We run guiding and reception services in primary schools and build our own field equipment. We need a guide robot with a screen: a friendly cartoon figure that leads young children along corridors while its chest shows pictures. It follows the magnetic tape already laid on the floors. It works indoors, over access ramps, under a teacher's eye.

Children will lean on it, pull its hands and climb on its base. Its head and arms should take different poses for a lesson or a season; the pose need not change while it drives. Any adult must be able to stop it at once, and to push it aside by hand when it has stopped. One technician should be able to exchange faulty electronics in the school, with the body left in place.

This is a mid-priced product: it must look finished, but we build few and can't carry expensive tooling.

| Subject | Target or limit |
|---|---|
| Volume | 20 a year |
| Width, to pass classroom doors | 750 mm at most |
| Length, arms in any pose | 900 mm at most |
| Height | 1350 mm at most |
| Mass | 85 kg at most |
| Guiding speed | 0.3 m/s |
| Running time | 3 h, on a 24 V system to suit our chargers |
| Ramps | 1:12 |
| Screen | 9 inch or more, its middle 600 to 850 mm above the floor |
| Child pulling a hand sideways, any pose | 150 N, without tipping or breaking |
| Child standing on the outermost end of the base | 250 N |
| Travel after the front or rear of the base touches someone at full speed, dry floor | 30 mm at most |

**Design reasoning**

**A child on the hand decides the base**

The hardest demand is the pull on the hand. With the arm raised, the middle of the hand is 979 mm above the floor, so 150 N gives 147 N m of tipping. The doorway and the figure's slim outline limit what I can set against that. I make the base 656 mm wide and 648 mm long, and the arms bring the width to 660 mm.

A drive wheel on each side with one castor in front and one behind is the simplest layout. With wheels 220 mm from the middle and castors 255 mm ahead and behind, its tipping line passes 167 mm from the centre. At 76 kg that rights the robot with 746 N x 0.167 m = 125 N m, so a pull that slants forward tips it over. Four castors near the corners do better. In a base of 556 mm, at 73 kg, they would stand 217 mm from the middle at the floor with the trail turned inward: 716 x 0.217 = 155 N m, of which about 149 are left once the robot heels. With children about, that margin is too thin. I put the castors 50 mm further out on each side: 746 x 0.267 = 199 N m. A squatter figure is the price.

Mass therefore works both ways. My first budget was 65 kg, but once the robot heels that leaves 638 x 0.259 = 165 N m, less 6 for the spring of the nearer drive wheel, only 8% above the pull. The pieces add up to about 76 kg, and I keep that, with the two batteries low over the axle.

**Keeping the drive wheels on the floor**

Four castors and two fixed wheels don't all touch an uneven floor. At the foot of a 1:12 ramp, fixed wheels would hang about 10 mm in the air. Each drive therefore sits on a swing arm, sprung down, with 11.5 mm of movement each way at the wheel. Spring and drive weight press each wheel down with 137 N.

The arm's pivot is 110 mm behind the axle, so braking going forward presses the wheel harder: 137 / (1 - 0.6 x 87.5 / 110) = 262 N at a grip of 0.6. Driving does the opposite, and the two wheels slip at about 110 N of thrust. The ramp needs 62 N for the slope and some 22 N for rolling, 84 N in all. That is 3.7 N m a wheel.

A 60 W, 24 V brushless motor with a 90:1 gearhead, held to 0.11 N m, gives 0.11 x 90 x 0.72 = 7 N m. At 3000 rpm the 175 mm wheel runs at 0.3 m/s, and no command can exceed that. The wheel's load goes through a hollow axle in two 6005 bearings, so the gearhead carries torque only.

Two 12 V, 20 Ah lead batteries hold 480 Wh. Screen, player, relays, brakes and level driving take about 75 W, or 225 Wh in three hours.

**From a touch to a standstill**

Distance sensors alone can miss a sleeve or a thin leg, so contact has to stop the robot. Four ultrasonic sensors only act earlier: with less than 0.8 m free ahead the robot is held to 0.15 m/s, and at 0.3 m the controller halts it. A sprung bumper at each end slides 25 mm on two 11.9 mm steel pins in acetal guides. It is as wide as the base, since one of 470 mm would leave 93 mm bare at each corner. The pins stand 198 mm from the middle; at 140 mm the nearer one would take 409 N from a child on the end, not 326 N. A cone on each pin opens a switch after 1.4 mm. Bumper switches and all three stop buttons are in series on a safety relay, which drops two contactors in series and the brakes' supply.

Relay and brake take about 40 ms, or 12 mm. Two wheels at 262 N and a grip of 0.6 stop 76 kg at 4.1 m/s2, another 11 mm. With the switch travel that is 24 mm. Reverse braking unloads the wheels, so reverse is held to 0.15 m/s. A spring-return key releases the brakes for pushing by hand.

**A skeleton under the figure**

A straight arm puts 150 N x 396 mm = 59 N m on the shoulder. If the chest wall took that, a 76 mm strip of 4 mm ABS, with half the moment on each side, would see 146 MPa against about 40. The arms therefore bolt to an inner frame: four 20 mm aluminium profile posts on a welded chassis of 50 x 20 x 1.5 mm steel tube, with 6.35 mm shoulder plates bolted across them and a top plate for the neck.

Motors in neck and arms would need drives, sensing and pinch protection for poses that change once a lesson. I let the teacher set them. At shoulder and elbow, disc springs press the limb's aluminium plate, 6.35 mm at the shoulder and 4.76 mm at the elbow, between acetal washers: 1850 N x 2 faces x 17.5 mm x 0.2 = 13 N m, against 3.4 N m of arm weight. The neck turns 51 degrees each way between stops, so its seven leads pass up a 40 mm bore without slip rings.

**A smooth skin for twenty a year**

Injection tools for shells over half a metre long can't be recovered on 20 a year. Base, hips, chest cap, backpack and head are ABS sheet formed in simple tools, with 1 degree of draft where the tool is hollow. The chest is one 4 mm strip, routed flat and bent hot round its corners. Formed sheet scatters by about 0.5%, 2.3 mm on a 462 mm torso. A 6 mm gap at the waist takes the scatter in height, and the foam in the band that hides it takes the scatter in width.

Arm shells, hands and ears are printed and painted; the antennas are soft rubber because they stand near eye level. Metal plates, brackets and trays are laser-cut, and pins, axles and bearing housings turned. Gearmotors, wheels, castors, the 10.1 inch monitor, switches and relays are bought.

**Assembly and repair**

The welded chassis gets its castors, then the drives, bumpers, tape sensor and batteries. The frame follows with electronics and neck, then base cover, hips, torso, arms and head. The head is bolted and connected through a hatch in its crown.

The relays, controller, player and amplifier share one tray behind the rear door. It is 310 mm wide, passes the posts at 330 mm and the door opening at 348 mm, and comes off with four screws once its cables are disconnected and freed from their clamp, which has five more. The bolt keeper and the open hinge arms narrow the doorway to about 310 mm, so the tray has to be turned a little on its way out. The motor leads drop through a grommet in the rear chassis deck.

**Check against the brief**

- Width 660 mm of 750, height 1200 mm of 1350: met. Castors turned outward reach 2 x (291 + 24 + 37.5) = 705 mm, still under 750. Length is 702 mm over the bumpers and about 820 mm of 900 with an arm straight ahead: met.
- Mass: met on paper, about 76 kg of 85 by addition; to be confirmed by weighing. It must not fall much, because of the tipping case.
- Speed 0.3 m/s: met.
- Three hours at 24 V: met on paper, 225 of 480 Wh; aged batteries are to be tested.
- Ramp 1:12: met on paper on a dry floor, 84 N needed and 110 N available at steady speed. Starting on the slope at the drivers' 0.5 m/s2 takes 76 x 0.5 = 38 N more, and the wheels slip; that setting must come down to 0.2. On a wet floor, at a grip of 0.4, only about 83 N is left, which is just too little: stronger wheel springs must be worked out against the tipping case.
- Following the tape: not shown. The sensor board hangs 32 mm above the floor; its reading of the schools' tape from there, and the steering, must be worked out and tried.
- Screen: 10.1 inch, middle at 723 mm: met.
- Pull on the hand, tipping: met on paper, to be tested. The robot heels 1.4 degrees onto a droop stop, which takes 8 mm off the 267, and the nearer drive wheel, 47 mm inside the castors, pushes up with 137 N. That leaves 746 x 0.259 - 137 x 0.047 = 187 N m against 147.
- Leaning: sideways it takes 187 / 0.872 = 214 N at the top of the torso to tip the robot. Leaning from front or back, and what the shells bear, is still to be worked out.
- Pull on the hand, strength: the arm plate sees at most 151 MPa of 240 at its screw holes. The clamped shoulder holds flat only up to 1850 N x 25 mm = 46 N m, so at 59 N m it rocks on its disc springs, and the bending this puts on the stud must be worked out. The rocking and the printed forearm are to be tested.
- Child on the end of a bumper: the nearer pin takes 326 N at up to 71 mm, 140 MPa in the shank and about 170 MPa at the root of its drilled 8 mm spigot, which the steel bears. The acetal guide takes about 1.1 kN at its front edge; to be tested. Beside the hips the base leaves a ledge of 97 mm. Props near its ends carry a foot there; a step halfway between them is to be tested.
- Travel after a touch: met on paper over the full width of the bumpers, 24 mm on the level, 15 mm in reverse and about 27 mm down a ramp, where the hollow rubber takes the last 2 mm. On a wet floor it is about 35 mm; the limit is set for a dry one. Missed for a foot under a bumper, as told below.
- Stopping: met, with one button on the front panel and one on each side. With a single one on the left, none would be at hand from the right.
- Pushing by hand: missed. It needs the isolator and the main key on, the release key held turned, all three stop buttons unlatched and some charge in the batteries; the force to turn the gears backward is to be tested. A stiff lever that opens the stop chain and lifts both drive wheels while held must replace the key, so that any adult can roll the robot on its castors. Still to be worked out are its linkage, which has to raise both swing arms against their springs within the 11.5 mm they have, and a place for it where children don't play with it.
- Exchange of electronics with the body in place: to be tested for the tray's tight way out and for the motor drivers inside the base; missed for the ultrasonic sensors, which are clamped behind the base cover's front wall. A way to reach the sensors without lifting the base cover must be found before release.
- Mid price, 20 a year: not costed, which quotes must settle before release; no piece needs an injection tool.

Two weak spots remain. The hands reach about 41 mm past the bumper in the normal pose and sense nothing, since a switch there would halt the robot whenever a child takes its hand. The front 20 mm of each is foam, and the ultrasonic sensors halt the robot when they see someone close ahead, but they can miss a thin leg; how hard a hand still presses is to be tested. A straight arm reaches even 115 mm past the bumper. The buyer must be asked whether the robot may drive only with its shoulders turned fully back, which brings the hands behind the bumper; this stays open. The skirt ends 76 mm above the floor, so a foot can get under it. There only low thrust and the teacher help, and that isn't enough. Against feet, a bought safety edge in the stop chain must go under each bumper, fixed to the chassis 20 mm above the floor. It lies up to 120 mm beyond the castors' contact, so the foot of a ramp takes 120 / 12 = 10 mm of that. Still to be worked out are its mounting, clear of the swivelling castors, and its give, which has to exceed the 27 mm of travel. The model below has neither this edge nor the lever for pushing; neither may wait until after release.

design.py (build123d, millimetres) builds the pieces and their assembly, and ends with product, the parts list, where each made piece names the folder of its shop programs. Part 1 of 4:

FILE: design.py
"""School guide robot: a cartoon figure with a chest screen, on a two-wheel base that follows a floor tape."""
import math
from contextlib import contextmanager
from functools import cache

from build123d import *


# Sheet and plate gauges
THIN, SHEET, STOUT, PLATE, THICK = 1.52, 1.9, 3.04, 4.76, 6.35
DECK_T = PLATE
LINK_T = THICK
BEND_R = 2
BOND, SEAM = 0.15, 0.09  # glue line; what a formed rim is lapped back for its butt seam

WALL, TRIM = 4, 10  # the rim that is trimmed off after forming
DRAFT = 1  # in hollow tools
LEAN = math.tan(math.radians(DRAFT))
BASE_W, BASE_L, BASE_LOW, BASE_TOP, BASE_CORNER, BASE_EDGE = 656, 648, 76, 295, 49, 44
TORSO_W, TORSO_D, WAIST, TORSO_TOP, TORSO_CORNER, RIM_R = 462, 492, 442, 872, 36, 8
CROWN_FLAT, CROWN_SLOPE, CROWN_BLEND = 95, 7, 400
FOOT_WINDOW = (396, 426, 20)
CHEST_SEAM, STRAP, STRAP_T, WAIST_RIB_W, WAIST_RIB_T = 810, (64, 20), 2, 30, 6
GROOVE_BLEND, GROOVE_ROOT, GROOVE_DEPTH, GROOVE_RAMP, GROOVE_LOW, GROOVE_HIGH = 22, 6, 9, 30, 104, 374
BAND_H, BAND_T = 36, 2
# Room for 0.5% of scatter in the formed shells: the chest hangs clear of the hips in a foam-lined band, and the foot holes are wide
WAIST_GAP, BAND_FOAM, FOOT_HOLE = 6, 2, 11
HIP_TOP, CHEST_LOW = WAIST - WAIST_GAP / 2, WAIST + WAIST_GAP / 2
PACK_GAP, PACK_SIDE_GAP, PACK_BACK, PACK_LOW, PACK_UNDER, PACK_TILT = 1.6, 0.5, 270, 466, 16, 45
PACK_PROUD = PACK_GAP + WALL
PACK_HEEL = PACK_LOW + PACK_UNDER
PACK_EDGE = [(-50, 900, 7), (-50, 869, 7), (-102, 832, 30), (-105, 775, 10), (209, PACK_HEEL, 0)]
PACK_WINDOW = [(178, 822), (-62, 822), (178, 592)]
DOOR_HALF, DOOR_TOP, DOOR_LOW, DOOR_GAP, DOOR_T = 174, 816, 306, 2.5, 4
HINGE, HINGE_ZS, DOOR_SWING = (-200, 257), (560, 770), 100
HINGE_SCREW_Y, HINGE_SCREW_DZ, CATCH_X, CORD_X, RIB_Y, RIB_T, KNUCKLE = 192, 14, 150, 120, 254, 20, 18
DOOR_BOLT, BOLT_BOSS_Z, KEEPER_Z, BOLT_TURNS, BOLT_OUT = (163, PACK_BACK - PACK_UNDER), 495, 522, 8, 21  # a socket screw under the lip bolts the door
DOOR_STOP, DOOR_STOP_AT, DOOR_STOP_NOSE = (130, 24, 20), (100, 238.5), 3.5  # length, depth, height; middle of its face; its reach over the sill's inner round

# Head: arcs as (radius, degrees), up and down from the widest line
NECK_Y, NECK_WINDOW, HEAD_Z, HEAD_R = 10, 126, 1014, 262
HEAD_UP, HEAD_DOWN = ((195, 20), (102, 50), (435, 20)), ((118, 50), (200, 20), (50, 20))
VISOR_H, VISOR_END, VISOR_T = 36, -111, 3
VISOR_FRAME_H, VISOR_FRAME_T, VISOR_FEET, BRIDGE_SCREW = 44, 6, [(-59.5, 13), (-59.5, -13)], (43, 12)
HATCH_Y, HATCH_R, HATCH_GAP = 66, 182, 0.6
LEDGE_OUT, LEDGE_IN, LEDGE_LOW = (53, 198), (72, 154), 44  # middle and radius of each edge of the ledge under the hatch, and its foot
HATCH_SCREWS = [(120, 186), (120, -54)]
HEAD_PLATE_R, HEAD_STRAP_R, HEAD_STRAP_WRAP, HEAD_STRAP_AT = 136, HEAD_R - WALL - 0.45, 66, 144
EAR_X, EAR_DZ, EAR_SCREW_R, EAR_FACE, DOME_R, GRILLE_PITCH = 250, 4, 48, 33, 52, 9
EAR_LAMP_X, EAR_LAMP_SEAT, EAR_WIRE_Y, ANTENNA_X, ANTENNA_SEAT, SPEAKER_SCREW_R = 17, 80, -44, 6, 80, 35
CROWN_BOX_Y, CROWN_BOX = 180, (80, 56, 18)
CROWN_SCREW_YS = (150, 208)  # from inside the hatch
RADIO_PORTS, RADIO_PLUG, RADIO_SEAT = [(12, 9), (-12, 9)], (6.3, 4.2, 18), 30

# Chest screen, 10.1 inch, VESA 75
SCREEN_Z, SCREEN_LIT, BEZEL, BEZEL_T, VESA = 723, (214, 134), (262, 184), 3, 75
BEZEL_TABS = [(-140, 0), (140, 0), (0, 96), (0, -96)]
MONITOR = (246, 166, 24)
SIDE_STOP = (126, 765)

# Front of the base
PANEL, PANEL_AT, PANEL_TILT, PANEL_SCREW = (176, 106), (-304.5, 249), 20, (81, 46)
CONSOLE_HALF, CONSOLE_BACK, CONSOLE_LOW = 93, -274, 196
CONSOLE_SCREWS = [(65, -229), (-65, -229)]  # under the hips
PANEL_HOLES = {"run": (-58, 25, 16), "fault": (-33, 25, 16), "route": (26, 25, 22), "stop": (63, 25, 16), "key": (-56, -18, 22), "meter": (-7, -18, 16), "start": (55, -18, 22)}
LAMP_X, LAMP_DZ, SONAR_DX, SONAR_Z, SONAR_PITCH, SONAR_DEPTH = 162, 21, 58, 153, 26, 10.4
GREEN_Z, RED_Z = SONAR_Z + LAMP_DZ, SONAR_Z - LAMP_DZ
SONAR_XS = [x + dx for x in (-LAMP_X, LAMP_X) for dx in (-SONAR_DX, SONAR_DX)]
BUMPER_L, BUMPER_H, BUMPER_Z, BUMPER_GAP = BASE_W, 24, 91, 7
BUMPER_TRAVEL = 25  # into a notch of the skirt behind it
REAR_PANEL_W, REAR_PANEL_LOW, REAR_PANEL_Y = 200, 107, WALL - CONSOLE_BACK  # a niche keeps both keys behind the bumper's stroke
REAR_UNITS = {"Isolator": (-56, 240), "Brake release": (0, 240), "Charge socket": (56, 240)}
REAR_SOCKETS = list(REAR_UNITS.values())

# Arms
SHOULDER, UPPER_ARM, ARM_ANGLE, ARM_X = (8, 780), 208, 40, 243
SHOULDER_R, SHOULDER_END, ARM_W, ARM_T, ELBOW_R, FOREARM, LIMB_T, SKIN = 80, 62, 120, 64, 72, 104, 74, 3
WRIST, HAND, HAND_HOLE, CAP_D, CAP_T, CAP_SEAT = (26, 126, 66), (116, 160, 78), 22, 76, 13, 52
WRIST_SCREW_Y, CAP_GRIP, CAP_FINGER, CAP_RELIEF = 40, 10, 15, 24
SHOULDER_RANGE, ELBOW_RANGE, NECK_SWING = (-30, 60), (-50, 0), 51
STUD_FLANGE, STUD_R, STUD_L, FRICTION_T, DISC_SPRING_H, STOP_PIN = 10, 18, 36, 2, 1.8, 8
COVER_SCREWS, ARM_SCREWS, DISC_SCREW_R = [(-32, 32), (-32, -32)], [(78, 0), (116, 0)], 38
PIN_HOLE = STOP_PIN - 0.02  # 0.03 tight on an m6 pin
SHOULDER_PIN = ARM_ANGLE + sum(SHOULDER_RANGE) / 2
DISC_Z = LINK_T + STUD_FLANGE + FRICTION_T

# Chassis and frame
DECK_Z, TUBE_W, TUBE_H, TUBE_WALL, RAIL_X, RAIL_L, DECK_END = 100, 20, 50, 1.5, 310, 568, 305
DECK_TOP = DECK_Z + DECK_T
TUBE_TOP = DECK_TOP + TUBE_H
POST_X, POST_Y, POST, PILLAR_X, PILLAR_D, TRAY_BOLT_X = 175, 150, 20, 209, 20, 60
CASTOR_BOLT, CASTOR_D, CASTOR_TRAIL = 19, 75, 24
CASTOR_AT = (RAIL_X - CASTOR_BOLT, 255)  # as wide as the skirt allows: 199 to 217 N m of righting against 147 of a tug on the raised hand
PROP_AT, PROP_D, PROP_PAD = [(105, 256), (270, 180)], 16, 4.5
GUIDE_X, GUIDE_Y, GUIDE_W, GUIDE_H, GUIDE_SEAT = 198, 250, 45, 20, 30
GUIDE_HOLES, GUIDE_FIT = [(15, 8), (-15, 41)], 6.1  # two M6 on a diagonal, fitted in guide and deck, hold each bumper pin true to its switch
SWITCH_X, SWITCH_Y, SWITCH_H, SWITCH_SCREW, PLUNGER_TIP, PLUNGER_TRAVEL = 157, 214, 17.5, 12.7, 37, 5.5
SENSOR_Y, SENSOR_Z, SENSOR_SCREW_X, SENSOR_FOOT = 256, 24, 81, (35, 280)
SENSOR_BOARD, SENSOR_HOLES, SENSOR_PLUG = (146, 28), [(-68, 7), (68, 7)], (0, 8)
DRIVER_AT, DRIVER_SCREW = (55, 187), 42
SPACER_L, SPACERS = 25, [(x, NECK_Y + y) for x in (-100, 100) for y in (-35, 35)]
TOP_PLATE_Z = TORSO_TOP - WALL - SPACER_L
POST_L = TOP_PLATE_Z - PLATE - TUBE_TOP
SHOULDER_BOLT_DZ, TRAY_Z, TRAY_H, TRAY_BOLT_DZ = 25, 550, 370, 150
BATTERY, TIE_Y = (181, 77, 167), 92
NECK_D, NECK_BORE, NECK_BOLT_R, BUSH_SCREW_R, BUSH_FLANGE, BUSH_DROP = 60, 40, 50, 47, 8, 20
NECK_PIN_Z, NECK_LEADS = 6, (4, 2, 3, 3, 3, 3, 2)
# Places on the electronics tray, seen from the door
RAIL_V, RAIL_SCREW, BOARD_AT, AMP_AT, PLAYER_AT = -90, 140, (70, 25), (-85, 20), (-50, 125)
BOXES = {"Amplifier": (AMP_AT, (100, 56, 36)), "Media player": (PLAYER_AT, (140, 84, 40)), "Converter": ((92, 125), (74, 50, 32))}
BOARD, BOARD_HOLE = (140, 90), (65, 40)

# Wheel drives: 90 mm gearhead, four M6 on a 104 circle, 15 mm keyed shaft
WHEEL_D, WHEEL_W, TRACK, GEAR_RATIO = 175, 45, 440, 90
AXLE_Z = WHEEL_D / 2
GEAR_X, GEAR_L, GEAR_BOLT_R, MOTOR_L, BRAKE_L = 150, 60, 52, 54, 30
RING_L, BEARING_W, HUB_Z, WHEEL_BOLT_R = 10, 12, 65, 24
PIVOT_Y, SPRING_Y = 110, -110  # the arms lead, so that braking presses the wheels down
SWING, BOSS_L, BUSH_LIP = 6, 46, 2  # 11.5 each way at the wheel; the foot of a 1:12 ramp asks 9.8
SWING_X = GEAR_X + THICK / 2
LUG_X = BOSS_L / 2 + BUSH_LIP + 0.4
SPRING_STROKE = (PIVOT_Y - SPRING_Y) * math.sin(math.radians(SWING))

X, Y, Z = Vector(1, 0, 0), Vector(0, 1, 0), Vector(0, 0, 1)
SIDES = (1, -1)  # the robot's left, then its right
CUT = Mode.SUBTRACT
ON_FLOOR = (Align.CENTER, Align.CENTER, Align.MIN)


def polar(r, degrees):
    return r * math.cos(math.radians(degrees)), r * math.sin(math.radians(degrees))


def circle_of(r, count, first=0):
    return [polar(r, first + 360 * k / count) for k in range(count)]


def corners(x, y):
    return [(i * x, j * y) for j in (-1, 1) for i in SIDES]


def block(x0, x1, y0, y1, z0, z1, mode=Mode.ADD):
    with Locations(((x0 + x1) / 2, (y0 + y1) / 2, (z0 + z1) / 2)):
        Box(abs(x1 - x0), abs(y1 - y0), abs(z1 - z0), mode=mode)


def rod(at, way, d, length, mode=Mode.ADD):
    with Locations(Plane(at, z_dir=way)):
        Cylinder(d / 2, length, align=ON_FLOOR, mode=mode)


def posts(points, d, z0, z1, mode=Mode.ADD):
    with Locations(*[(x, y, z0) for x, y in points]):
        Cylinder(d / 2, z1 - z0, align=ON_FLOOR, mode=mode)


def disc(d, z0, z1, mode=Mode.ADD):
    posts([(0, 0)], d, z0, z1, mode)


def pierce(points, d):
    with Locations(*points):
        Circle(d / 2, mode=CUT)


def window(w, h, r, at=(0, 0)):
    with BuildSketch() as sketch:
        with Locations(at):
            RectangleRounded(w, h, r)
    return sketch.sketch


def round_window(d, at=(0, 0)):
    with BuildSketch() as sketch:
        with Locations(at):
            Circle(d / 2)
    return sketch.sketch


def outline(points, r=0):
    """A polygon, anticlockwise; a third number in a point rounds that corner, r all others."""
    if sum(a[0] * b[1] - b[0] * a[1] for a, b in zip(points, points[1:] + points[:1])) < 0:
        points = points[::-1]
    with BuildSketch() as sketch:
        Polygon(*[p[:2] for p in points], align=None)
        for p in points:
            if radius := p[2] if len(p) > 2 else r:
                fillet(sketch.vertices().sort_by_distance((*p[:2], 0))[0], radius)
    return sketch.sketch


def spun(profile, mode=Mode.ADD):
    """Revolves (radius, z) points about Z."""
    revolve(Plane.XZ * outline(profile), Axis.Z, mode=mode)


def facing(way, at):
    """A plane that looks along way, at that distance from the origin."""
    return Plane(way * at, x_dir=X if way.Z else Z.cross(way), z_dir=way)


def trimmed(blank, openings, holes=()):
    """A formed shell with its openings (plane, sketch, depth) routed and its holes (at, way, d, depth, countersink) drilled."""
    with BuildPart() as part:
        add(blank)
        for plane, sketch, depth in openings:
            extrude(plane * sketch, depth, dir=-plane.z_dir, mode=CUT)
        for at, way, d, depth, *sunk in holes:
            with Locations(Plane(Vector(at) - way / 2, z_dir=-way).location * Rot(0, 0, 20)):
                if sunk:
                    CounterSinkHole(d / 2, sunk[0] / 2 + 0.5, depth + 0.5, 90)
                else:
                    Hole(d / 2, depth + 0.5)
    return part.solids().sort_by(lambda s: s.bounding_box().max.Y)[-1]


# ---------------------------------------------------------------- Shells
def groove(start, way, outward, length, inset=0):
    """The crease that parts the figure's legs and feet: two blends that meet in a round root, and end square on a short ramp."""
    blend, root = GROOVE_BLEND - inset, GROOVE_ROOT + inset
    steep = math.degrees(math.acos(1 - GROOVE_DEPTH / (blend + root)))
    u, v = polar(root, steep - 90)
    floor, turn, rim = (0, -GROOVE_DEPTH - inset), (u, v + GROOVE_ROOT - GROOVE_DEPTH), (u * (blend + root) / root, -inset)
    with BuildPart() as part:
        with BuildSketch(Plane.XZ, mode=Mode.PRIVATE) as half:
            with BuildLine():
                RadiusArc(floor, turn, -root)
                RadiusArc(turn, rim, blend)
                Polyline(rim, (rim[0], 10), (0, 10), floor)
            make_face()
        for turned in (0, 180):
            extrude(Location((0, -length, 0), turned) * half.sketch, length + 40, dir=Y)
        split(bisect_by=Plane((0, 0, -GROOVE_DEPTH), X, (0, *polar(1, 90 + GROOVE_RAMP))).offset(-inset))
    return Plane(Vector(start) + outward * 0.05, outward.cross(way), outward) * part.part


def base_face(z):
    """How far the drafted front and back of the base lie from its middle at that height."""
    return BASE_L / 2 - (z - BASE_LOW) * LEAN


FRONT_WALL = Plane((0, -base_face(0), 0), X, (0, -1, LEAN))


@cache
def base_form(inset=0):
    grow = TRIM * LEAN - inset
    with BuildPart() as part:
        with BuildSketch(Plane.XY.offset(BASE_LOW - TRIM)):
            RectangleRounded(BASE_W + 2 * grow, BASE_L + 2 * grow, BASE_CORNER + grow)
        extrude(amount=BASE_TOP - BASE_LOW + TRIM - inset, taper=DRAFT)
        fillet(part.edges().group_by(Axis.Z)[-1], BASE_EDGE - inset)
        add(groove((0, -base_face(GROOVE_LOW), GROOVE_LOW), FRONT_WALL.y_dir, FRONT_WALL.z_dir, 200, inset), mode=CUT)
        for s in SIDES:
            add(groove((0, s * (TORSO_D / 2 - GROOVE_DEPTH), BASE_TOP), Y * s, Z, 100, inset), mode=CUT)
    return part.part


def base_cover_cuts():
    top, inward, halfway = facing(Z, BASE_TOP), -FRONT_WALL.z_dir, (BASE_TOP - BASE_LOW + 1) / 2
    openings = [(top, window(*FOOT_WINDOW), WALL + 1),
                (top, window(2 * CONSOLE_HALF, 62, 10, (0, CONSOLE_BACK - 31)), BASE_TOP - CONSOLE_LOW),
                (top, window(REAR_PANEL_W, 62, 10, (0, 31 - CONSOLE_BACK)), halfway),
                (facing(-Z, -BASE_LOW), window(REAR_PANEL_W, 30, 10, (0, WALL - BASE_L / 2)), halfway),
                *[(facing(-Z, TRIM - BASE_LOW), window(BUMPER_L + 6, 25, 6.5, (0, s * (BASE_L / 2 - 6))), BUMPER_Z + BUMPER_H / 2 + 2 + TRIM - BASE_LOW) for s in SIDES]]
    holes = [*[(FRONT_WALL.from_local_coords((s * LAMP_X, z)), inward, 22.5, 14) for s in SIDES for z in (GREEN_Z, RED_Z)],
             *[(FRONT_WALL.from_local_coords((x, SONAR_Z + s * SONAR_PITCH / 2)), inward, 16.5, 12) for x in SONAR_XS for s in SIDES],
             *[((x, s * y, BASE_TOP), -Z, 4.5, 8, 9) for x, y in CONSOLE_SCREWS for s in SIDES],
             *[((x, y, BASE_TOP), -Z, FOOT_HOLE, 9) for x, y in corners(PILLAR_X, POST_Y)]]
    return openings, holes


def make_base_cover():
    with BuildPart() as part:
        add(base_form())
        add(base_form(WALL), mode=CUT)
        split(bisect_by=Plane.XY.offset(BASE_LOW))
    return trimmed(part.part, *base_cover_cuts())


@cache
def hip_form(inset=0):
    grow, outward = TRIM * LEAN - inset, Vector(0, -1, -LEAN).normalized()
    with BuildPart() as part:
        with BuildSketch(facing(-Z, -HIP_TOP - TRIM)):
            RectangleRounded(TORSO_W + 2 * grow, TORSO_D + 2 * grow, TORSO_CORNER + grow)
        extrude(amount=HIP_TOP + TRIM - BASE_TOP - inset, taper=DRAFT)
        fillet(part.edges().group_by(Axis.Z)[0], RIM_R - inset)
        add(groove((0, (HIP_TOP - GROOVE_HIGH) * LEAN - TORSO_D / 2, GROOVE_HIGH), X.cross(outward), outward, 120, inset), mode=CUT)
    return part.part


def hip_shell_cuts():
    openings = [(facing(-Z, -BASE_TOP), window(*FOOT_WINDOW), WALL + 1), (facing(Y, TORSO_D / 2), window(2 * DOOR_HALF, 146, 3.5, (0, DOOR_LOW + 73)), 8)]
    return openings, [((x, y, BASE_TOP), Z, FOOT_HOLE, 9) for x, y in corners(PILLAR_X, POST_Y)]


def make_hip_shell():
    with BuildPart() as part:
        add(hip_form())
        add(hip_form(WALL), mode=CUT)
        split(bisect_by=Plane.XY.offset(HIP_TOP), keep=Keep.BOTTOM)
    return trimmed(part.part, *hip_shell_cuts())


def torso_side(grow, front, back):
    """The crowned top of the torso seen from the side, grown by so much."""
    slope, r = math.radians(CROWN_SLOPE), TORSO_CORNER + grow + 2
    top, flat = TORSO_TOP + grow, CROWN_FLAT + grow * math.tan(slope / 2)
    return [(back, top - (back - flat) * math.tan(slope), r), (flat, top, CROWN_BLEND + grow), (-flat, top, CROWN_BLEND + grow), (front, top + (front + flat) * math.tan(slope), r)]


def wedge(plane, half):
    """All that lies between two side faces, half from the middle at the plane's origin, which lean together along its Y."""
    with BuildPart() as part:
        extrude(plane * outline([(s * (half - v * LEAN), v) for s, v in ((1, -500), (1, 500), (-1, 500), (-1, -500))]), 600, both=True)
    return part.part


@cache
def chest_cap_form(inset=0):
    low, half = CHEST_SEAM - TRIM, TORSO_D / 2 - inset
    eaves = half - (torso_side(-inset, -half, half)[0][1] - CHEST_SEAM) * LEAN
    with BuildPart() as part:
        extrude(Plane.YZ * outline([*[(s * (half + TRIM * LEAN), low) for s in (-1, 1)], *torso_side(-inset, -eaves, eaves)]), TORSO_W, both=True)
        add(wedge(Plane((0, 0, CHEST_SEAM), X, -Y), TORSO_W / 2 - inset), mode=Mode.INTERSECT)
        fillet([e for e in part.edges() if abs(e.center().X) > 1 and e.center().Z > low + 1], TORSO_CORNER - inset)
    return part.part


def chest_cap_cuts():
    tab_z = SCREEN_Z + BEZEL_TABS[2][1]
    return ([(facing(Z, TORSO_TOP), round_window(NECK_WINDOW, (0, NECK_Y)), WALL + 1)],
            [*[((x, y, TORSO_TOP), -Z, 7, 8) for x, y in SPACERS], ((0, -TORSO_D / 2, tab_z), Y, 4.5, 8)])


def make_chest_cap():
    with BuildPart() as part:
        add(chest_cap_form())
        add(chest_cap_form(WALL), mode=CUT)
        split(bisect_by=Plane.XY.offset(CHEST_SEAM + SEAM))
    return trimmed(part.part, *chest_cap_cuts())


def belt(inside, t, low, high):
    """A strip round the torso, open at the door."""
    with BuildPart() as part:
        with BuildSketch(Plane.XY.offset(low)):
            for r, mode in ((inside + t, Mode.ADD), (inside, CUT)):
                RectangleRounded(TORSO_W + 2 * (r - TORSO_CORNER), TORSO_D + 2 * (r - TORSO_CORNER), r, mode=mode)
            with Locations((0, TORSO_D / 2)):
                Rectangle(2 * DOOR_HALF, TORSO_D / 2, mode=CUT)
        extrude(amount=high - low)
    return part.part


DOOR_FEET = [(-1, HINGE_ZS[0]), (-1, HINGE_ZS[1]), (1, HINGE_ZS[1]), (1, KEEPER_Z)]
SHOULDER_NOTCH, HINGE_NOTCH = 28, 46  # half its width; degrees round the corner


def chest_windows():
    """What is cut from the chest's front (0), left (1) and right (-1) wall, each seen from outside."""
    cuts = {s: [window(2 * SHOULDER_NOTCH, 4 * SHOULDER_NOTCH, SHOULDER_NOTCH - 3, (s * SHOULDER[0], SHOULDER[1] + SHOULDER_NOTCH))] for s in SIDES}
    for s in SIDES:
        cuts[s].append(round_window(22.5, (s * SIDE_STOP[0], SIDE_STOP[1])))
    cuts[0] = [window(SCREEN_LIT[0] + 4, SCREEN_LIT[1] + 4, 3.5, (0, SCREEN_Z)), *[round_window(4.5, (x, SCREEN_Z + z)) for x, z in BEZEL_TABS if SCREEN_Z + z < CHEST_SEAM]]
    return cuts


def chest_shell_holes():
    return [((s * TORSO_W / 2, HINGE_SCREW_Y, z + k * HINGE_SCREW_DZ), X * -s, 4.5, 8, 9) for s, z in DOOR_FEET for k in SIDES]


def make_chest_shell():
    walls = {0: facing(-Y, TORSO_D / 2), **{s: facing(X * s, TORSO_W / 2) for s in SIDES}}
    notch = outline([(0, 0), (TORSO_CORNER, 0), (TORSO_CORNER, 2 * TORSO_CORNER), polar(2 * TORSO_CORNER, 90 + HINGE_NOTCH)])
    with BuildPart() as part:
        add(belt(TORSO_CORNER - WALL, WALL, CHEST_LOW, CHEST_SEAM))
        for z in HINGE_ZS:
            extrude(Pos(TORSO_CORNER - TORSO_W / 2, TORSO_D / 2 - TORSO_CORNER, z) * notch, KNUCKLE + 2, both=True, mode=CUT)
    return trimmed(part.part, [(walls[side], sketch, WALL + 1) for side, cuts in chest_windows().items() for sketch in cuts], chest_shell_holes())


def make_seam_strap():  # backs the butt joint of chest and cap
    with BuildPart() as part:
        extrude(window(*STRAP, 2), STRAP_T)
    return part.part


def make_waist_rib():  # stiffens the free edge of hips or chest; the driver reaches the pillar screws through it
    with BuildPart() as part:
        add(belt(TORSO_CORNER - WALL - WAIST_RIB_W, WAIST_RIB_W - BOND, 0, WAIST_RIB_T))
        posts(corners(PILLAR_X, POST_Y), 12, 0, WAIST_RIB_T, CUT)
    return part.part


# The backpack is drawn toward its upper rear edge
PACK_PULL = Plane((0, TORSO_D / 2 - TORSO_CORNER, CHEST_SEAM + 12), X, (0, *polar(1, 180 - PACK_TILT)))
PACK_HALF, PACK_DRAW = TORSO_W / 2 + PACK_SIDE_GAP + WALL, 272  # half its width at that plane's origin, and the way from there to the tool's face


@cache
def backpack_form(inset=0):
    back = PACK_BACK - inset
    with BuildPart() as part:
        extrude(Plane.YZ * outline([(-TORSO_D / 2, BASE_TOP), (back, BASE_TOP), *torso_side(PACK_PROUD - inset, -TORSO_D / 2, back)]), TORSO_W, both=True)
        add(wedge(PACK_PULL, PACK_HALF - inset), mode=Mode.INTERSECT)
        fillet([e for e in part.edges() if abs(e.center().X) > 1 and e.center().Z > BASE_TOP + 1], TORSO_CORNER + PACK_PROUD - inset)
        split(bisect_by=Plane(PACK_PULL.origin, X, PACK_PULL.y_dir).offset(-PACK_DRAW))
    return part.part


def backpack_cuts():
    top, back, side = facing(-Z, -TORSO_TOP), facing(-Y, PACK_PROUD - PACK_BACK), TORSO_W / 2 + 10
    waste = [*PACK_EDGE, (PACK_BACK + 20, PACK_HEEL, 7), (PACK_BACK + 20, PACK_HEEL - 20, 7), (-TORSO_D / 2, PACK_HEEL - 20, 7), (-TORSO_D / 2, *PACK_EDGE[0][1:])]
    openings = []
    for s in SIDES:
        openings += [(facing(X * s, side), outline([(s * y, z) for y, z in PACK_WINDOW], 8), 11),
                     (facing(X * s, side), round_window(2 * SHOULDER_NOTCH, (s * SHOULDER[0], SHOULDER[1])), 11),
                     (facing(X * s, side), outline([(s * y, z, r) for y, z, r in waste]), 52)]
    openings += [(plane, sketch, PACK_PROUD + 0.5) for plane, sketch in ((back, window(2 * DOOR_HALF, 340, 3.5, (0, DOOR_TOP - 170))), (back, window(410, 8, 3.5, (0, PACK_HEEL - 4))),
                                                                         (top, round_window(NECK_WINDOW, (0, -NECK_Y))), (top, window(410, 8, 3.5, (0, 4 - PACK_EDGE[0][0]))))]
    return openings, [((x, y, TORSO_TOP + PACK_PROUD), -Z, 7, 10) for x, y in SPACERS]


def make_backpack():
    with BuildPart() as part:
        add(backpack_form())
        add(backpack_form(WALL), mode=CUT)
        split(bisect_by=Plane.XY.offset(PACK_HEEL))
    return trimmed(part.part, *backpack_cuts())


@cache
def make_left_pack_heel():  # the backpack's undercut lower corner, which is welded between it and the chest
    half = PACK_HALF - LEAN * PACK_PULL.to_local_coords(Vector(0, *PACK_EDGE[-1][:2])).Y
    with BuildPart() as part:
        extrude(Pos(0, 0, PACK_LOW) * window(2 * half, 2 * PACK_BACK, TORSO_CORNER + PACK_PROUD), 2 * PACK_UNDER)
        fillet(part.edges().group_by(Axis.Z)[0], PACK_UNDER)
        extrude(window(TORSO_W + 2 * BOND, TORSO_D + 2 * BOND, TORSO_CORNER + BOND), TORSO_TOP, mode=CUT)
        tip = PACK_EDGE[-1][0]
        extrude(Plane.YZ.offset(DOOR_HALF) * outline([(tip, PACK_HEEL), (tip + 100, PACK_HEEL - 100), (tip + 100, PACK_HEEL)]), 100, mode=Mode.INTERSECT)
    return part.part


def make_right_pack_heel():
    with BuildPart() as part:
        mirror(make_left_pack_heel(), Plane.YZ)
    return part.part


def head_arcs(arcs, way, inset=0):
    """Start, middle and end of each arc of the head's profile."""
    r, z, turned, out = HEAD_R - inset, 0, 0, []
    for radius, sweep in arcs:
        spots = [polar(radius - inset, way * (turned + sweep * k / 2)) for k in range(3)]
        out.append([(r + u - spots[0][0], z + v - spots[0][1]) for u, v in spots])
        (r, z), turned = out[-1][-1], turned + sweep
    return out


HEAD_FLOOR = head_arcs(HEAD_DOWN, -1)[-1][-1][1]
HEAD_PLATE_SCREWS = circle_of(HEAD_PLATE_R - 9, 8)


def on_crown(x, y):
    """The plane that touches the top of the head above x, y; its X runs downhill."""
    r, turned = math.hypot(x, y), 0
    for (radius, sweep), (start, _, end) in zip(HEAD_UP, head_arcs(HEAD_UP, 1)):
        if r >= end[0]:
            u, v = polar(radius, turned)
            angle, out = math.acos((r - start[0] + u) / radius), Vector(x, y, 0) / r
            return Plane((x, y, start[1] - v + radius * math.sin(angle)), out * math.sin(angle) - Z * math.cos(angle), out * math.cos(angle) + Z * math.sin(angle))
        turned += sweep


def seat_drop(z):
    """How far an ear's seat falls back at that height above or below the head's seam."""
    return abs(z) * LEAN


def between_ears(inset=0):  # the seats under the ears are drafted away from the seam
    for s in SIDES:
        add(wedge(Plane((0, 0, 0), X, Y * s), EAR_X - inset), mode=Mode.INTERSECT)


@cache
def head_form(inset=0):
    up, down = head_arcs(HEAD_UP, 1, inset), head_arcs(HEAD_DOWN, -1, inset)
    with BuildPart() as part:
        with BuildSketch(Plane.XZ.rotated((0, 0, 30))):
            with BuildLine():
                for arc in up + down:
                    ThreePointArc(*arc)
                Polyline(up[-1][-1], (0, up[-1][-1][1]), (0, down[-1][-1][1]), down[-1][-1])
            make_face()
        revolve(axis=Axis.Z)
        between_ears(inset)
    return part.part


def head_half_cuts(way):
    """The notches in the rim of the head's upper (1) or lower (-1) half, for visor, ear leads and radio leads, and its holes."""
    rim = facing(Z * -way, TRIM)
    visor = outline([(x, -way * y) for x, y in ((-HEAD_R, VISOR_END), (HEAD_R, VISOR_END), (HEAD_R, -HEAD_R - 10), (-HEAD_R, -HEAD_R - 10))], 3.5)
    openings = [(rim, visor, TRIM + VISOR_H / 2), (rim, window(12, 12, 3.5, (0, -way * (HEAD_R - WALL / 2))), TRIM + 4),
                *[(rim, window(12, 12 - EAR_WIRE_Y + 8, 3.5, (s * (EAR_X - WALL / 2), -way * (EAR_WIRE_Y + 8) / 2)), TRIM + 10) for s in SIDES]]
    holes = [*[((s * (EAR_X - seat_drop(z)), y, z), X * -s, 4.5, 8, 9) for s in SIDES for y, z in VISOR_FEET],
             *[((s * EAR_X, y, EAR_DZ + z), X * -s, 4.5, 8) for s in SIDES for y, z in circle_of(EAR_SCREW_R, 3, 90)],
             *[((x, y, HEAD_FLOOR), Z, 7, 8) for x, y in circle_of(NECK_BOLT_R, 4, 45)],
             *[((x, y, HEAD_FLOOR), Z, 4.5, 8, 9) for x, y in HEAD_PLATE_SCREWS]]
    neck, hatch = (facing(-Z, -HEAD_FLOOR), round_window(NECK_BORE + 10.5), WALL + 1), (facing(Z, 152), round_window(2 * HATCH_R, (0, HATCH_Y)), 93)
    return [*openings, hatch if way > 0 else neck], [hole for hole in holes if way * hole[0][2] > 0]


def head_half(way):
    with BuildPart() as part:
        add(head_form())
        add(head_form(WALL), mode=CUT)
        split(bisect_by=facing(Z * way, SEAM))
    return trimmed(part.part, *head_half_cuts(way))


def make_head_shell():
    return head_half(-1)


def make_head_crown():
    return head_half(1)


def make_head_strap():  # backs the seam of the head behind each ear
    with BuildPart() as part:
        with BuildSketch(Plane.XZ.rotated((0, 0, -90 - HEAD_STRAP_WRAP / 2))):
            with Locations((HEAD_STRAP_R - STRAP_T / 2, 0)):
                Rectangle(STRAP_T, STRAP[1])
        revolve(axis=Axis.Z, revolution_arc=HEAD_STRAP_WRAP)
    return part.part


def make_head_plate():  # carries the head's floor out to its curved rim
    with BuildPart() as part:
        with BuildSketch():
            Circle(HEAD_PLATE_R)
            Circle(NECK_BORE / 2 + 5, mode=CUT)
            pierce(circle_of(NECK_BOLT_R, 4, 45), 6.6)
            pierce(circle_of(96, 8, 22.5), 44)
            pierce(HEAD_PLATE_SCREWS, 4)
        extrude(amount=PLATE)
    return part.part


def hatch_seats():
    return [on_crown(s * x, y) for x, y in HATCH_SCREWS for s in SIDES]


def hatch_ledge_holes():
    return [(seat.origin - seat.z_dir * WALL, -seat.z_dir, 5, 8) for seat in hatch_seats()]


def make_hatch_ledge():  # welded under the crown all round, so that the hatch lies in a rebate
    with BuildPart() as part:
        add(head_form(WALL + BOND))
        add(head_form(2 * WALL + BOND), mode=CUT)
        posts([(0, LEDGE_OUT[0])], 2 * LEDGE_OUT[1], LEDGE_LOW, 200, Mode.INTERSECT)
        posts([(0, LEDGE_IN[0])], 2 * LEDGE_IN[1], LEDGE_LOW, 200, CUT)
    return trimmed(part.part, [], hatch_ledge_holes())


def head_hatch_holes():
    sunk = [(seat.origin, -seat.z_dir, 4.5, 8, 9) for seat in hatch_seats()]
    return sunk + [(seat.origin + seat.z_dir, -seat.z_dir, 4.5, 9) for seat in (on_crown(0, y) for y in CROWN_SCREW_YS)]


def make_head_hatch():
    with BuildPart() as part:
        add(head_form())
        add(head_form(WALL), mode=CUT)
        posts([(0, HATCH_Y)], 2 * (HATCH_R - HATCH_GAP), 20, 200, Mode.INTERSECT)
    return trimmed(part.part, [], head_hatch_holes())


# ---------------------------------------------------------------- Head fittings
VISOR_R, VISOR_STRIP = HEAD_R - 6, VISOR_H - 1
VISOR_BED = VISOR_R - VISOR_T - BOND
VISOR_WRAP = math.degrees(math.acos((1 - VISOR_END) / (VISOR_R - VISOR_T)))
CAMERA_Y, BRIDGE_T, BRIDGE_HALF, EYE_D = 230, 6, 58, 56


def make_visor():
    with BuildPart() as part:
        with BuildSketch(Plane.XZ.rotated((0, 0, -90 - VISOR_WRAP))):
            with Locations((VISOR_R - VISOR_T / 2, 0)):
                Rectangle(VISOR_T, VISOR_STRIP)
        revolve(axis=Axis.Z, revolution_arc=2 * VISOR_WRAP)
    return part.part


def make_visor_frame():  # half of the arch that carries the visor in a rebate
    back, lip, top, rebate = VISOR_BED - VISOR_FRAME_T, VISOR_R - 1, VISOR_FRAME_H / 2, VISOR_STRIP / 2 + 0.25
    with BuildPart() as part:
        with BuildSketch() as plan:
            Circle(lip)
            with Locations((EAR_X - WALL, VISOR_FEET[0][0] + 8)):
                Rectangle(EAR_X - WALL - EYE_D / 2 - 0.3, HEAD_R, align=Align.MAX, mode=Mode.INTERSECT)
            with BuildSketch(mode=CUT):
                Circle(back)
                with Locations((EAR_X - WALL - 12, -CAMERA_Y - BRIDGE_T)):
                    Rectangle(HEAD_R, HEAD_R, align=(Align.MAX, Align.MIN), mode=Mode.INTERSECT)
            fillet(plan.vertices(), 2)
        extrude(amount=top, both=True)
        between_ears(WALL)
        revolve(Plane.XZ.rotated((0, 0, -90)) * outline([(VISOR_BED, -rebate), (VISOR_R, -rebate - 3), (VISOR_R, rebate + 3), (VISOR_BED, rebate)]), Axis.Z, VISOR_WRAP + 0.5, mode=CUT)
        for y, z in VISOR_FEET:
            rod((EAR_X - WALL, y, z), -X, 5, 10, CUT)
        for s in SIDES:
            rod((BRIDGE_SCREW[0], -CAMERA_Y - BRIDGE_T, s * BRIDGE_SCREW[1]), -Y, 5, 10, CUT)
    return part.part


def make_crown_box():
    length, width, height = CROWN_BOX
    with BuildPart() as part:
        extrude(Pos(0, 0, -12) * window(length, width, 6), height + 12)
        fillet(part.edges().group_by(Axis.Z)[-1], 3)
        extrude(Pos(0, 0, -12) * window(length - 8, width - 8, 3), height + 12 - SKIN, mode=CUT)
        posts([(s * 32, 0) for s in SIDES], 13, -12, height - 1)
        add(on_crown(0, CROWN_BOX_Y).to_local_coords(head_form(-0.18)), mode=CUT)
        for y in CROWN_SCREW_YS:
            with Locations(on_crown(0, CROWN_BOX_Y).location.inverse() * on_crown(0, y).location):
                disc(5, -3, 10, CUT)
        for port in RADIO_PORTS:
            extrude(Plane.YZ * window(9, 7, 1.5, port), length, mode=CUT)
    return part.part


DOME_SCREWS, DOME_SCREW_SEAT = circle_of(45, 3, 30), EAR_FACE - 8  # from behind


@cache
def make_left_ear():
    with BuildPart() as head:
        add(head_form(-0.5))
        between_ears(-SEAM)
    with BuildPart() as part:
        with BuildSketch():
            with BuildLine():
                Polyline((EAR_FACE, DOME_R + 3), (EAR_FACE, 0), (-40, 0), (-40, 91), (6, 87))
                ThreePointArc((6, 87), (15, 83.5), (22, 77))
                ThreePointArc((22, 77), (28.5, 66.5), (EAR_FACE, DOME_R + 3))
            make_face()
        revolve(axis=Axis.X)
        add(Pos(-EAR_X, 0, -EAR_DZ) * head.part, mode=CUT)
        chamfer([e for e in part.faces().filter_by(GeomType.CONE).edges() if e.center().X < 0 and e.length > 40], 1.5)
        rod((EAR_FACE - 5, 0, 0), X, 2 * DOME_R + 0.8, 10, CUT)
        rod((EAR_FACE - 5, 0, 0), X, 2 * DOME_R - 12, 5)  # seats the loudspeaker right behind the dome
        for y, z in DOME_SCREWS:
            rod((EAR_FACE - 5, y, z), X, 8.8, 10, CUT)
            rod((-2, y, z), X, 6.2, DOME_SCREW_SEAT + 2, CUT)
            rod((0, y, z), X, 3.3, EAR_FACE, CUT)
        rod((-1, 0, 0), X, 58, EAR_FACE + 2, CUT)
        rod((-1, EAR_WIRE_Y, 0), X, 9, EAR_LAMP_X + 6, CUT)
        rod((EAR_LAMP_X, 0, 0), -Y, 8.3, 100, CUT)
        rod((EAR_LAMP_X, -EAR_LAMP_SEAT, 0), -Y, 12, 20, CUT)
        rod((ANTENNA_X, 0, ANTENNA_SEAT), Z, 15.6, 20, CUT)
        rod((ANTENNA_X, 0, ANTENNA_SEAT + 1), -Z, 8.3, 18, CUT)
        for y, z in circle_of(EAR_SCREW_R, 3, 90):
            rod((-2, y, z), X, 5, 12, CUT)
        for y, z in circle_of(SPEAKER_SCREW_R, 4, 45):
            rod((EAR_FACE, y, z), -X, 2.3, 10.5, CUT)
    return part.part


def make_right_ear():
    with BuildPart() as part:
        mirror(make_left_ear(), Plane.YZ)
    return part.part


DOME_H, DOME_ARC = 23, 84
GRILLE, GRILLE_HOLE = [(0, 0), *[at for ring in range(1, 5) for at in circle_of(ring * GRILLE_PITCH, 8, 22.5)]], 3


def make_ear_dome():  # 233 mm2 of holes before 55 cm3 of air pass speech up to 2.3 kHz
    with BuildPart() as part:
        with BuildSketch(Plane.XZ):
            with BuildLine():
                Polyline((DOME_R, 5), (DOME_R, 0), (DOME_R - 4, 0), (DOME_R - 4, 4))
                RadiusArc((DOME_R - 4, 4), (0, DOME_H - SKIN), 4 - DOME_ARC)
                Line((0, DOME_H - SKIN), (0, DOME_H))
                RadiusArc((0, DOME_H), (DOME_R, 5), DOME_ARC)
            make_face()
        revolve(axis=Axis.Z)
        posts(DOME_SCREWS, 8, 0, 7)
        posts(DOME_SCREWS, 2.3, 0, 7.25, CUT)
        posts(GRILLE, GRILLE_HOLE, 0, DOME_H + 2, CUT)
    return part.part


ANTENNA = [(3.5, -15), (4, -14.5), (4, 0), (7.5, 0), (6, 70), (3, 78), (2.5, 101), (1.5, 102)]


def make_antenna():  # soft, since it stands at a child's eye level
    with BuildPart() as part:
        spun([(0, ANTENNA[0][1]), *ANTENNA, (0, ANTENNA[-1][1])])
    return part.part


def make_camera_holder():  # the eye behind the visor; it joins the halves of the visor frame
    with BuildPart() as part:
        rod((0, 0, 0), -Y, EYE_D, 30)
        posts([(0, CAMERA_Y)], 2 * VISOR_BED, -EYE_D, EYE_D, Mode.INTERSECT)
        extrude(Plane.XZ * window(2 * BRIDGE_HALF, VISOR_FRAME_H, 4), BRIDGE_T)
        for x, z in corners(*BRIDGE_SCREW):
            rod((x, 0, z), -Y, 4.5, BRIDGE_T, CUT)
        rod((0, 0, 0), -Y, 30, 40, CUT)
        for x, z in corners(14, 14):
            rod((x, 0, z), -Y, 2.3, 10, CUT)
    return part.part


# ---------------------------------------------------------------- Neck
NECK_H = HEAD_Z + HEAD_FLOOR - TOP_PLATE_Z - BUSH_FLANGE
NECK_CLIP_Z = -BUSH_FLANGE - BUSH_DROP - 3
NECK_POST = [(29, NECK_CLIP_Z - 8), (NECK_D / 2 - 0.1, NECK_CLIP_Z - 7), (NECK_D / 2 - 0.1, 0), (38, 0), (38, NECK_H - 10), (58, NECK_H - 10), (58, NECK_H), (25, NECK_H), (25, NECK_H + 3), (24, NECK_H + 4)]


def make_neck_post():
    with BuildPart() as part:
        spun([(NECK_BORE / 2, NECK_POST[0][1]), *NECK_POST, (NECK_BORE / 2, NECK_POST[-1][1])])
        spun([(28.5, NECK_CLIP_Z + 0.15), (31, NECK_CLIP_Z + 0.15), (31, NECK_CLIP_Z - 2), (28.5, NECK_CLIP_Z - 2)], CUT)  # DIN 471 groove
        posts(circle_of(NECK_BOLT_R, 4, 45), 6, NECK_H - 10, NECK_H, CUT)
        rod((0, -38, NECK_PIN_Z), Y, PIN_HOLE, 20, CUT)
    return part.part


NECK_BUSH = [(35, -BUSH_DROP), (35.85, 1 - BUSH_DROP), (35.85, 0), (56, 0), (56, BUSH_FLANGE)]
BUSH_HOLES = [polar(BUSH_SCREW_R, 90), *[polar(BUSH_SCREW_R, -90 - s * (NECK_SWING + 13)) for s in SIDES]]  # two of the screw heads are the neck's stops
NECK_LANES = circle_of(9, len(NECK_LEADS), -90)


def make_neck_bush():
    with BuildPart() as part:
        spun([(NECK_D / 2, -BUSH_DROP), *NECK_BUSH, (NECK_D / 2 + 1, BUSH_FLANGE), (NECK_D / 2, BUSH_FLANGE - 1)])
        posts(BUSH_HOLES, 8.5, 0, BUSH_FLANGE, CUT)
    return part.part


# ---------------------------------------------------------------- Screen, waist band and door
def make_bezel_plate():
    with BuildPart() as part:
        with BuildSketch():
            RectangleRounded(BEZEL[0] + 6, BEZEL[1] + 6, 9)
            with Locations(*BEZEL_TABS):
                Circle(12)
            pierce(BEZEL_TABS, 4.5)
            RectangleRounded(SCREEN_LIT[0] + 18, SCREEN_LIT[1] + 18, 3, mode=CUT)
        extrude(amount=BEZEL_T)
    return part.part


def make_bezel():
    with BuildPart() as part:
        with BuildSketch():
            RectangleRounded(*BEZEL, 7)
            RectangleRounded(*SCREEN_LIT, 2, mode=CUT)
        extrude(amount=BEZEL_T)
    return part.part


def make_screen_guard():
    with BuildPart() as part:
        extrude(window(SCREEN_LIT[0] + 16, SCREEN_LIT[1] + 16, 3), BEZEL_T)
    return part.part


HAT_HALF, HAT_END, HAT_W = 125, 151, 100


def folded(points, t):
    """The section of bent sheet whose one face follows the points; the metal lies to their left."""
    ways = [(Vector(b) - Vector(a)).normalized() for a, b in zip(points, points[1:])]
    near, far = [], []
    for at, a, b in zip(points, ways[:1] + ways, ways + ways[-1:]):
        turn = round(a.cross(b).Z)
        there = Vector(at) + (Z.cross(a) + Z.cross(b)) * (t if turn else t / 2)
        near.append((*at, abs(turn) * (BEND_R + t * (turn > 0))))
        far.append((there.X, there.Y, abs(turn) * (BEND_R + t * (turn < 0))))
    return outline(near + far[::-1])


def make_monitor_bracket():
    with BuildPart() as part:
        hat = [(-HAT_END, -MONITOR[2]), (-HAT_HALF, -MONITOR[2]), (-HAT_HALF, 0), (HAT_HALF, 0), (HAT_HALF, -MONITOR[2]), (HAT_END, -MONITOR[2])]
        extrude(Plane.XZ * folded(hat, THIN), HAT_W / 2, both=True)
        posts(corners(VESA / 2, VESA / 2) + BEZEL_TABS[:2], 4.5, -30, 5, CUT)
    return part.part


BAND_R = TORSO_CORNER + BAND_FOAM


def make_waist_band():
    return belt(BAND_R, BAND_T, -BAND_H / 2, BAND_H / 2)


LEAF = DOOR_HALF - DOOR_GAP
DOOR_INSIDE, DOOR_LIP = PACK_BACK - DOOR_T, PACK_BACK - TORSO_D / 2 - 1
DOOR_BOLT_HOLE = (DOOR_BOLT[0], -PACK_UNDER, -1)


def make_door_panel():
    top = DOOR_TOP - DOOR_GAP - PACK_LOW
    with BuildPart() as part:
        section = outline([(0, top), (0, 0, PACK_UNDER), (-DOOR_LIP, 0), (-DOOR_LIP, DOOR_T), (-DOOR_T, DOOR_T, PACK_UNDER - DOOR_T), (-DOOR_T, top)])
        extrude(Plane.YZ * section, LEAF, both=True)
        rod(DOOR_BOLT_HOLE, Z, 4.5, 8, CUT)
    return part.part


def make_door_skirt():
    low, knee, top, reach = DOOR_LOW + DOOR_GAP - WAIST, -BAND_H / 2, 64, DOOR_INSIDE - TORSO_D / 2
    bolt_y, lip, boss = DOOR_BOLT[1] - TORSO_D / 2, PACK_LOW + DOOR_T - WAIST, BOLT_BOSS_Z - WAIST
    foot, outward = (low - knee) * LEAN, Vector(0, 1, -LEAN).normalized()
    crease = ((0, (GROOVE_HIGH - WAIST - knee) * LEAN, GROOVE_HIGH - WAIST), outward.cross(X), outward, 100)
    with BuildPart() as part:
        add(groove(*crease, SKIN))
        block(-30, 30, -30, foot - 1, low, top, Mode.INTERSECT)
        extrude(Plane.YZ * outline([(foot, low), (0, knee), (0, top - 12 - reach), (reach, top - 12), (reach, top), (reach - SKIN, top), (reach - SKIN, top - 10),
                                    (-DOOR_T, top - 11 - reach), (-DOOR_T, knee), (foot - DOOR_T, low)]), LEAF - 1, both=True)
        add(groove(*crease), mode=CUT)
        extrude(Plane.YZ.offset(DOOR_BOLT[0]) * outline([(-1, lip), (bolt_y, lip), (bolt_y + 6, lip + 6), (bolt_y + 6, boss), (-1, boss)]), 6, both=True)
        posts([(DOOR_BOLT[0], bolt_y)], 5, lip, boss, CUT)
    return part.part


def make_door_band():
    with BuildPart() as part:
        extrude(window(2 * LEAF, BAND_H, 1), BAND_FOAM + BAND_T)
    return part.part


def make_door_stop():  # on the floor of the hips; it backs the skirt's lower edge against a knee or a toe
    length, depth, height = DOOR_STOP
    with BuildPart() as part:
        section = outline([(-depth, 0), (-DOOR_STOP_NOSE, 0), (0, WALL), (0, height), (-WALL, height), (-depth, WALL)])
        extrude(Plane.YZ * section, length / 2, both=True)
    return part.part


def make_hinge_arm():  # a swan neck that runs on as the door's rib
    lean, face, back = -97, DOOR_INSIDE - HINGE[1], RIB_Y - HINGE[1]
    with BuildPart() as part:
        with BuildSketch():
            Circle(44)
            Circle(32, mode=CUT)
            Polygon((0, 0), polar(60, lean), (60, -60), (60, face), (20, face), align=None, mode=Mode.INTERSECT)
            with Locations(polar(18.5, lean)):
                SlotCenterToCenter(37, 12, rotation=lean)
            Polygon((36, back), (CATCH_X + 12 - HINGE[0], back), (CATCH_X + 12 - HINGE[0], face), (36, face), align=None)
            Circle(2.65, mode=CUT)
        extrude(amount=RIB_T / 2, both=True)
        rod((CATCH_X - HINGE[0], back, 0), Y, 10.3, 3, CUT)
        posts([(CORD_X - HINGE[0], (back + face) / 2)], 3.5, -RIB_T, RIB_T, CUT)
    return part.part


WALL_X = TORSO_W / 2 - WALL


def wall_foot(s):
    """The foot of a door bracket, screwed to the chest's side behind the backpack."""
    block(0, -s * 14, -12, 12, -22, 22)
    for k in SIDES:
        rod((0, 0, k * HINGE_SCREW_DZ), X * -s, 5, 10, CUT)

def make_hinge_bracket():
    x, y = HINGE[0] + WALL_X, HINGE[1] - HINGE_SCREW_Y
    with BuildPart() as part:
        wall_foot(-1)
        with BuildSketch():
            Polygon((1, 12), (12, 12), (12, -12), (14, -12), (x + 6, y - 30), (x + 6, y), (x - 6, y), (12, 38), (1, 18), align=None)
            with Locations((x, y)):
                Circle(6)
            pierce([(x, y)], 5.3)
        extrude(amount=KNUCKLE, both=True)
        block(0, 50, 15, 80, -RIB_T / 2 - 0.25, RIB_T / 2 + 0.5, CUT)
    return part.part


def make_catch_bracket():
    x, y = CATCH_X - WALL_X, RIB_Y - HINGE_SCREW_Y
    with BuildPart() as part:
        wall_foot(1)
        extrude(outline([(-12, -12), (-12, 12), (x + 9, y - 24, 8), (x + 9, y), (x - 9, y), (x - 9, y - 36, 8), (-14, -12)]), 9, both=True)
        rod((x, y, 0), -Y, 10.3, 3, CUT)
    return part.part


def make_bolt_keeper():  # its slot takes 3.5 each way of scatter between the chest's side walls
    x, y, low = DOOR_BOLT[0] - WALL_X, DOOR_BOLT[1] - HINGE_SCREW_Y, BOLT_BOSS_Z + 1 - KEEPER_Z
    with BuildPart() as part:
        wall_foot(1)
        extrude(Pos(0, 0, low) * outline([(0, -12), (0, 12), (-12, 12), (x + 9, y - 22, 8), (x + 9, y + 7, 3), (x - 9, y + 7, 3), (x - 9, y - 36, 8), (-14, -12)]), 18)
        rod((0, 0, -HINGE_SCREW_DZ), -X, 5, 10, CUT)
        with BuildSketch(Plane.XY.offset(low)), Locations((x, y)):
            SlotOverall(11, 6)
        extrude(amount=18, mode=CUT)
        chamfer(part.edges(Select.LAST).group_by(Axis.Z)[0], 0.5)
    return part.part


# ---------------------------------------------------------------- Console, rear panel and bumpers
PANEL_PLANE = Plane((0, *PANEL_AT), X, (0, *polar(1, 180 - PANEL_TILT)))


def make_console():
    seat = Pos(0, -PANEL_AT[0], -PANEL_AT[1]) * PANEL_PLANE.offset(-SHEET).location
    front, back, low, top = -base_face(CONSOLE_LOW) - PANEL_AT[0], CONSOLE_BACK - BOND - PANEL_AT[0], CONSOLE_LOW + BOND - PANEL_AT[1], BASE_TOP - PANEL_AT[1]
    half = CONSOLE_HALF - BOND
    with BuildPart() as part:
        extrude(Plane.YZ * outline([(front, low), (front + (top - low) * LEAN, top, BASE_EDGE), (back, top), (back, top - 14), (front + 22, low)]), half, both=True)
        extrude(window(2 * half, 100, 10, (0, back - 50)), 80, both=True, mode=Mode.INTERSECT)
        for x, y in CONSOLE_SCREWS:  # tongues under the cover's top take the slap on the stop button
            block(x - 17, x + 17, back - 5, y + 10 - PANEL_AT[0], top - WALL - 9, top - WALL)
            posts([(x, y - PANEL_AT[0])], 5, top - WALL - 9, top, CUT)
        extrude(Plane(seat) * window(PANEL[0] + 1, PANEL[1] + 1, 3), 40, mode=CUT)
        extrude(Plane(seat) * window(PANEL[0], 30, 3, (0, PANEL[1] / 2 - 15)), -10)
        for width, height in ((170, 80), (148, 92)):
            extrude(Plane(seat) * window(width, height, 3, (0, -1)), -40, mode=CUT)
        with Locations(seat):
            posts(corners(*PANEL_SCREW), 5, -10, 0, CUT)
    return part.part


def make_switch_panel():
    with BuildPart() as part:
        with BuildSketch():
            RectangleRounded(*PANEL, 3)
            pierce(corners(*PANEL_SCREW), 4.5)
            for x, y, d in PANEL_HOLES.values():
                pierce([(x, y)], d + 0.3)  # IEC 60947-5-1 mounting holes
        extrude(amount=SHEET)
    return part.part


def make_rear_panel():
    with BuildPart() as part:
        for inset, floor, mode in ((BOND, 0, Mode.ADD), (WALL, WALL, CUT)):
            extrude(Pos(0, 0, REAR_PANEL_LOW + floor) * window(REAR_PANEL_W - 2 * inset, 100, 10 - inset, (0, inset + 50 - CONSOLE_BACK)), BASE_TOP, mode=mode)
        add(base_form(), mode=Mode.INTERSECT)
        for x, y in CONSOLE_SCREWS:  # tongues under the cover's top
            block(x - 17, x + 17, -y - 10, REAR_PANEL_Y - 1, BASE_TOP - WALL - 9, BASE_TOP - WALL)
            posts([(x, -y)], 5, BASE_TOP - WALL - 9, BASE_TOP, CUT)
        for x, z in REAR_SOCKETS:
            rod((x, REAR_PANEL_Y, z), -Y, 22.5, WALL, CUT)
    return part.part


HOLDER_WEB, HOLDER_D = 3, 12.5


def make_sonar_holder():  # the nuts of two lamps clamp it to the cover; each pocket aims a sonar and backs its board
    with BuildPart() as part:
        extrude(window(2 * SONAR_DX + 24, 84, 4), -HOLDER_D)
        chamfer(part.edges().group_by(Axis.Z)[-1], 1)
        extrude(Pos(0, 0, -HOLDER_WEB) * window(2 * SONAR_DX - 28, 77, 6), -HOLDER_D, mode=CUT)
        for s in SIDES:
            block(s * SONAR_DX - 10.2, s * SONAR_DX + 10.2, -22.7, 22.7, WALL - SONAR_DEPTH - 1.6, 0, CUT)
            extrude(window(17, 38, 1, (s * SONAR_DX, 0)), -HOLDER_D, mode=CUT)
        posts([(0, s * LAMP_DZ) for s in SIDES], 22.5, -HOLDER_WEB, 0, CUT)
    return part.part


BAR_Y = BASE_L / 2 + BUMPER_GAP


def make_bumper_bar():  # slots and rubber washers let it rock 5 degrees on its pins when one end is hit
    with BuildPart() as part:
        with BuildSketch():
            RectangleRounded(BUMPER_L - 12, 18, 2)  # its ends stay inside the rubber
            with Locations(*[(s * GUIDE_X, 0) for s in SIDES]):
                SlotOverall(10, 8.3, mode=CUT)
        extrude(amount=THICK)
    return part.part


BUMPER_HALF = [(17, 9, 5), (9, 9, 0.5), (9, 7.7), (THICK, 7.7), (THICK, 9.1), (0, 9.1), (0, BUMPER_H / 2), (20, BUMPER_H / 2, 8)]
BUMPER_SECTION = BUMPER_HALF + [(y, -z, *r) for y, z, *r in BUMPER_HALF[::-1]]


def make_bumper_rubber():
    with BuildPart() as part:
        extrude(Plane.YZ * outline(BUMPER_SECTION), BUMPER_L / 2, both=True)
    return part.part


GUIDE_REACH, GUIDE_COLLAR, ROCKER_T, PIN_R, PIN_TAIL = BAR_Y - GUIDE_Y, 7, 4, 5.95, SWITCH_Y - BAR_Y
GUIDE_L, GUIDE_TOP, GUIDE_BORE, GUIDE_POCKET = GUIDE_REACH - GUIDE_COLLAR - BUMPER_TRAVEL, DECK_Z - BUMPER_Z, 12.1, 15.5
BUMPER_PIN = [(3, PIN_TAIL), (PIN_R, PIN_TAIL + 5), (PIN_R, -GUIDE_COLLAR), (8.5, -GUIDE_COLLAR), (8.5, -ROCKER_T), (4, -ROCKER_T), (4, THICK - 0.3), (3.7, THICK)]
PIN_GROOVE, PIN_THREAD = (-GUIDE_REACH + 0.1, -GUIDE_REACH - 1), 10
BUMPER_WIRE, BUMPER_COIL = 1.1, 14.8


def make_bumper_pin():  # its cone opens a switch after 1.4 mm, and its shank holds it open for the rest of the stroke
    with BuildPart() as part:
        spun([(0, PIN_TAIL), *BUMPER_PIN, (0, THICK)])
        spun([(4, PIN_GROOVE[0]), (7, PIN_GROOVE[0]), (7, PIN_GROOVE[1]), (4, PIN_GROOVE[1])], CUT)  # DIN 6799 groove
        disc(5, THICK - PIN_THREAD, THICK, CUT)
        disc(4.2, THICK - PIN_THREAD - 3, THICK, CUT)
    return part.part


def make_bumper_spring():
    return make_ring(BUMPER_COIL - 2 * BUMPER_WIRE, BUMPER_COIL, 0, GUIDE_REACH - GUIDE_SEAT - GUIDE_COLLAR)


def make_bumper_guide():  # Z runs along the pin, Y downward
    with BuildPart() as part:
        block(-GUIDE_W / 2, GUIDE_W / 2, -GUIDE_TOP, GUIDE_H - GUIDE_TOP, 0, GUIDE_L)
        disc(GUIDE_BORE, 0, GUIDE_L, CUT)
        disc(GUIDE_POCKET, GUIDE_SEAT, GUIDE_L, CUT)
        for x, z in GUIDE_HOLES:
            rod((x, -GUIDE_TOP, z), Y, GUIDE_FIT, GUIDE_H, CUT)
    return part.part


# ---------------------------------------------------------------- Arms: X runs down the limb, Z outward
def dee(r, end, corner):
    with BuildSketch() as sketch:
        with BuildLine():
            ThreePointArc((0, r), (-r, 0), (0, -r))
            FilletPolyline((0, -r), (end, -r), (end, r), (0, r), radius=corner)
        make_face()
    return sketch.sketch
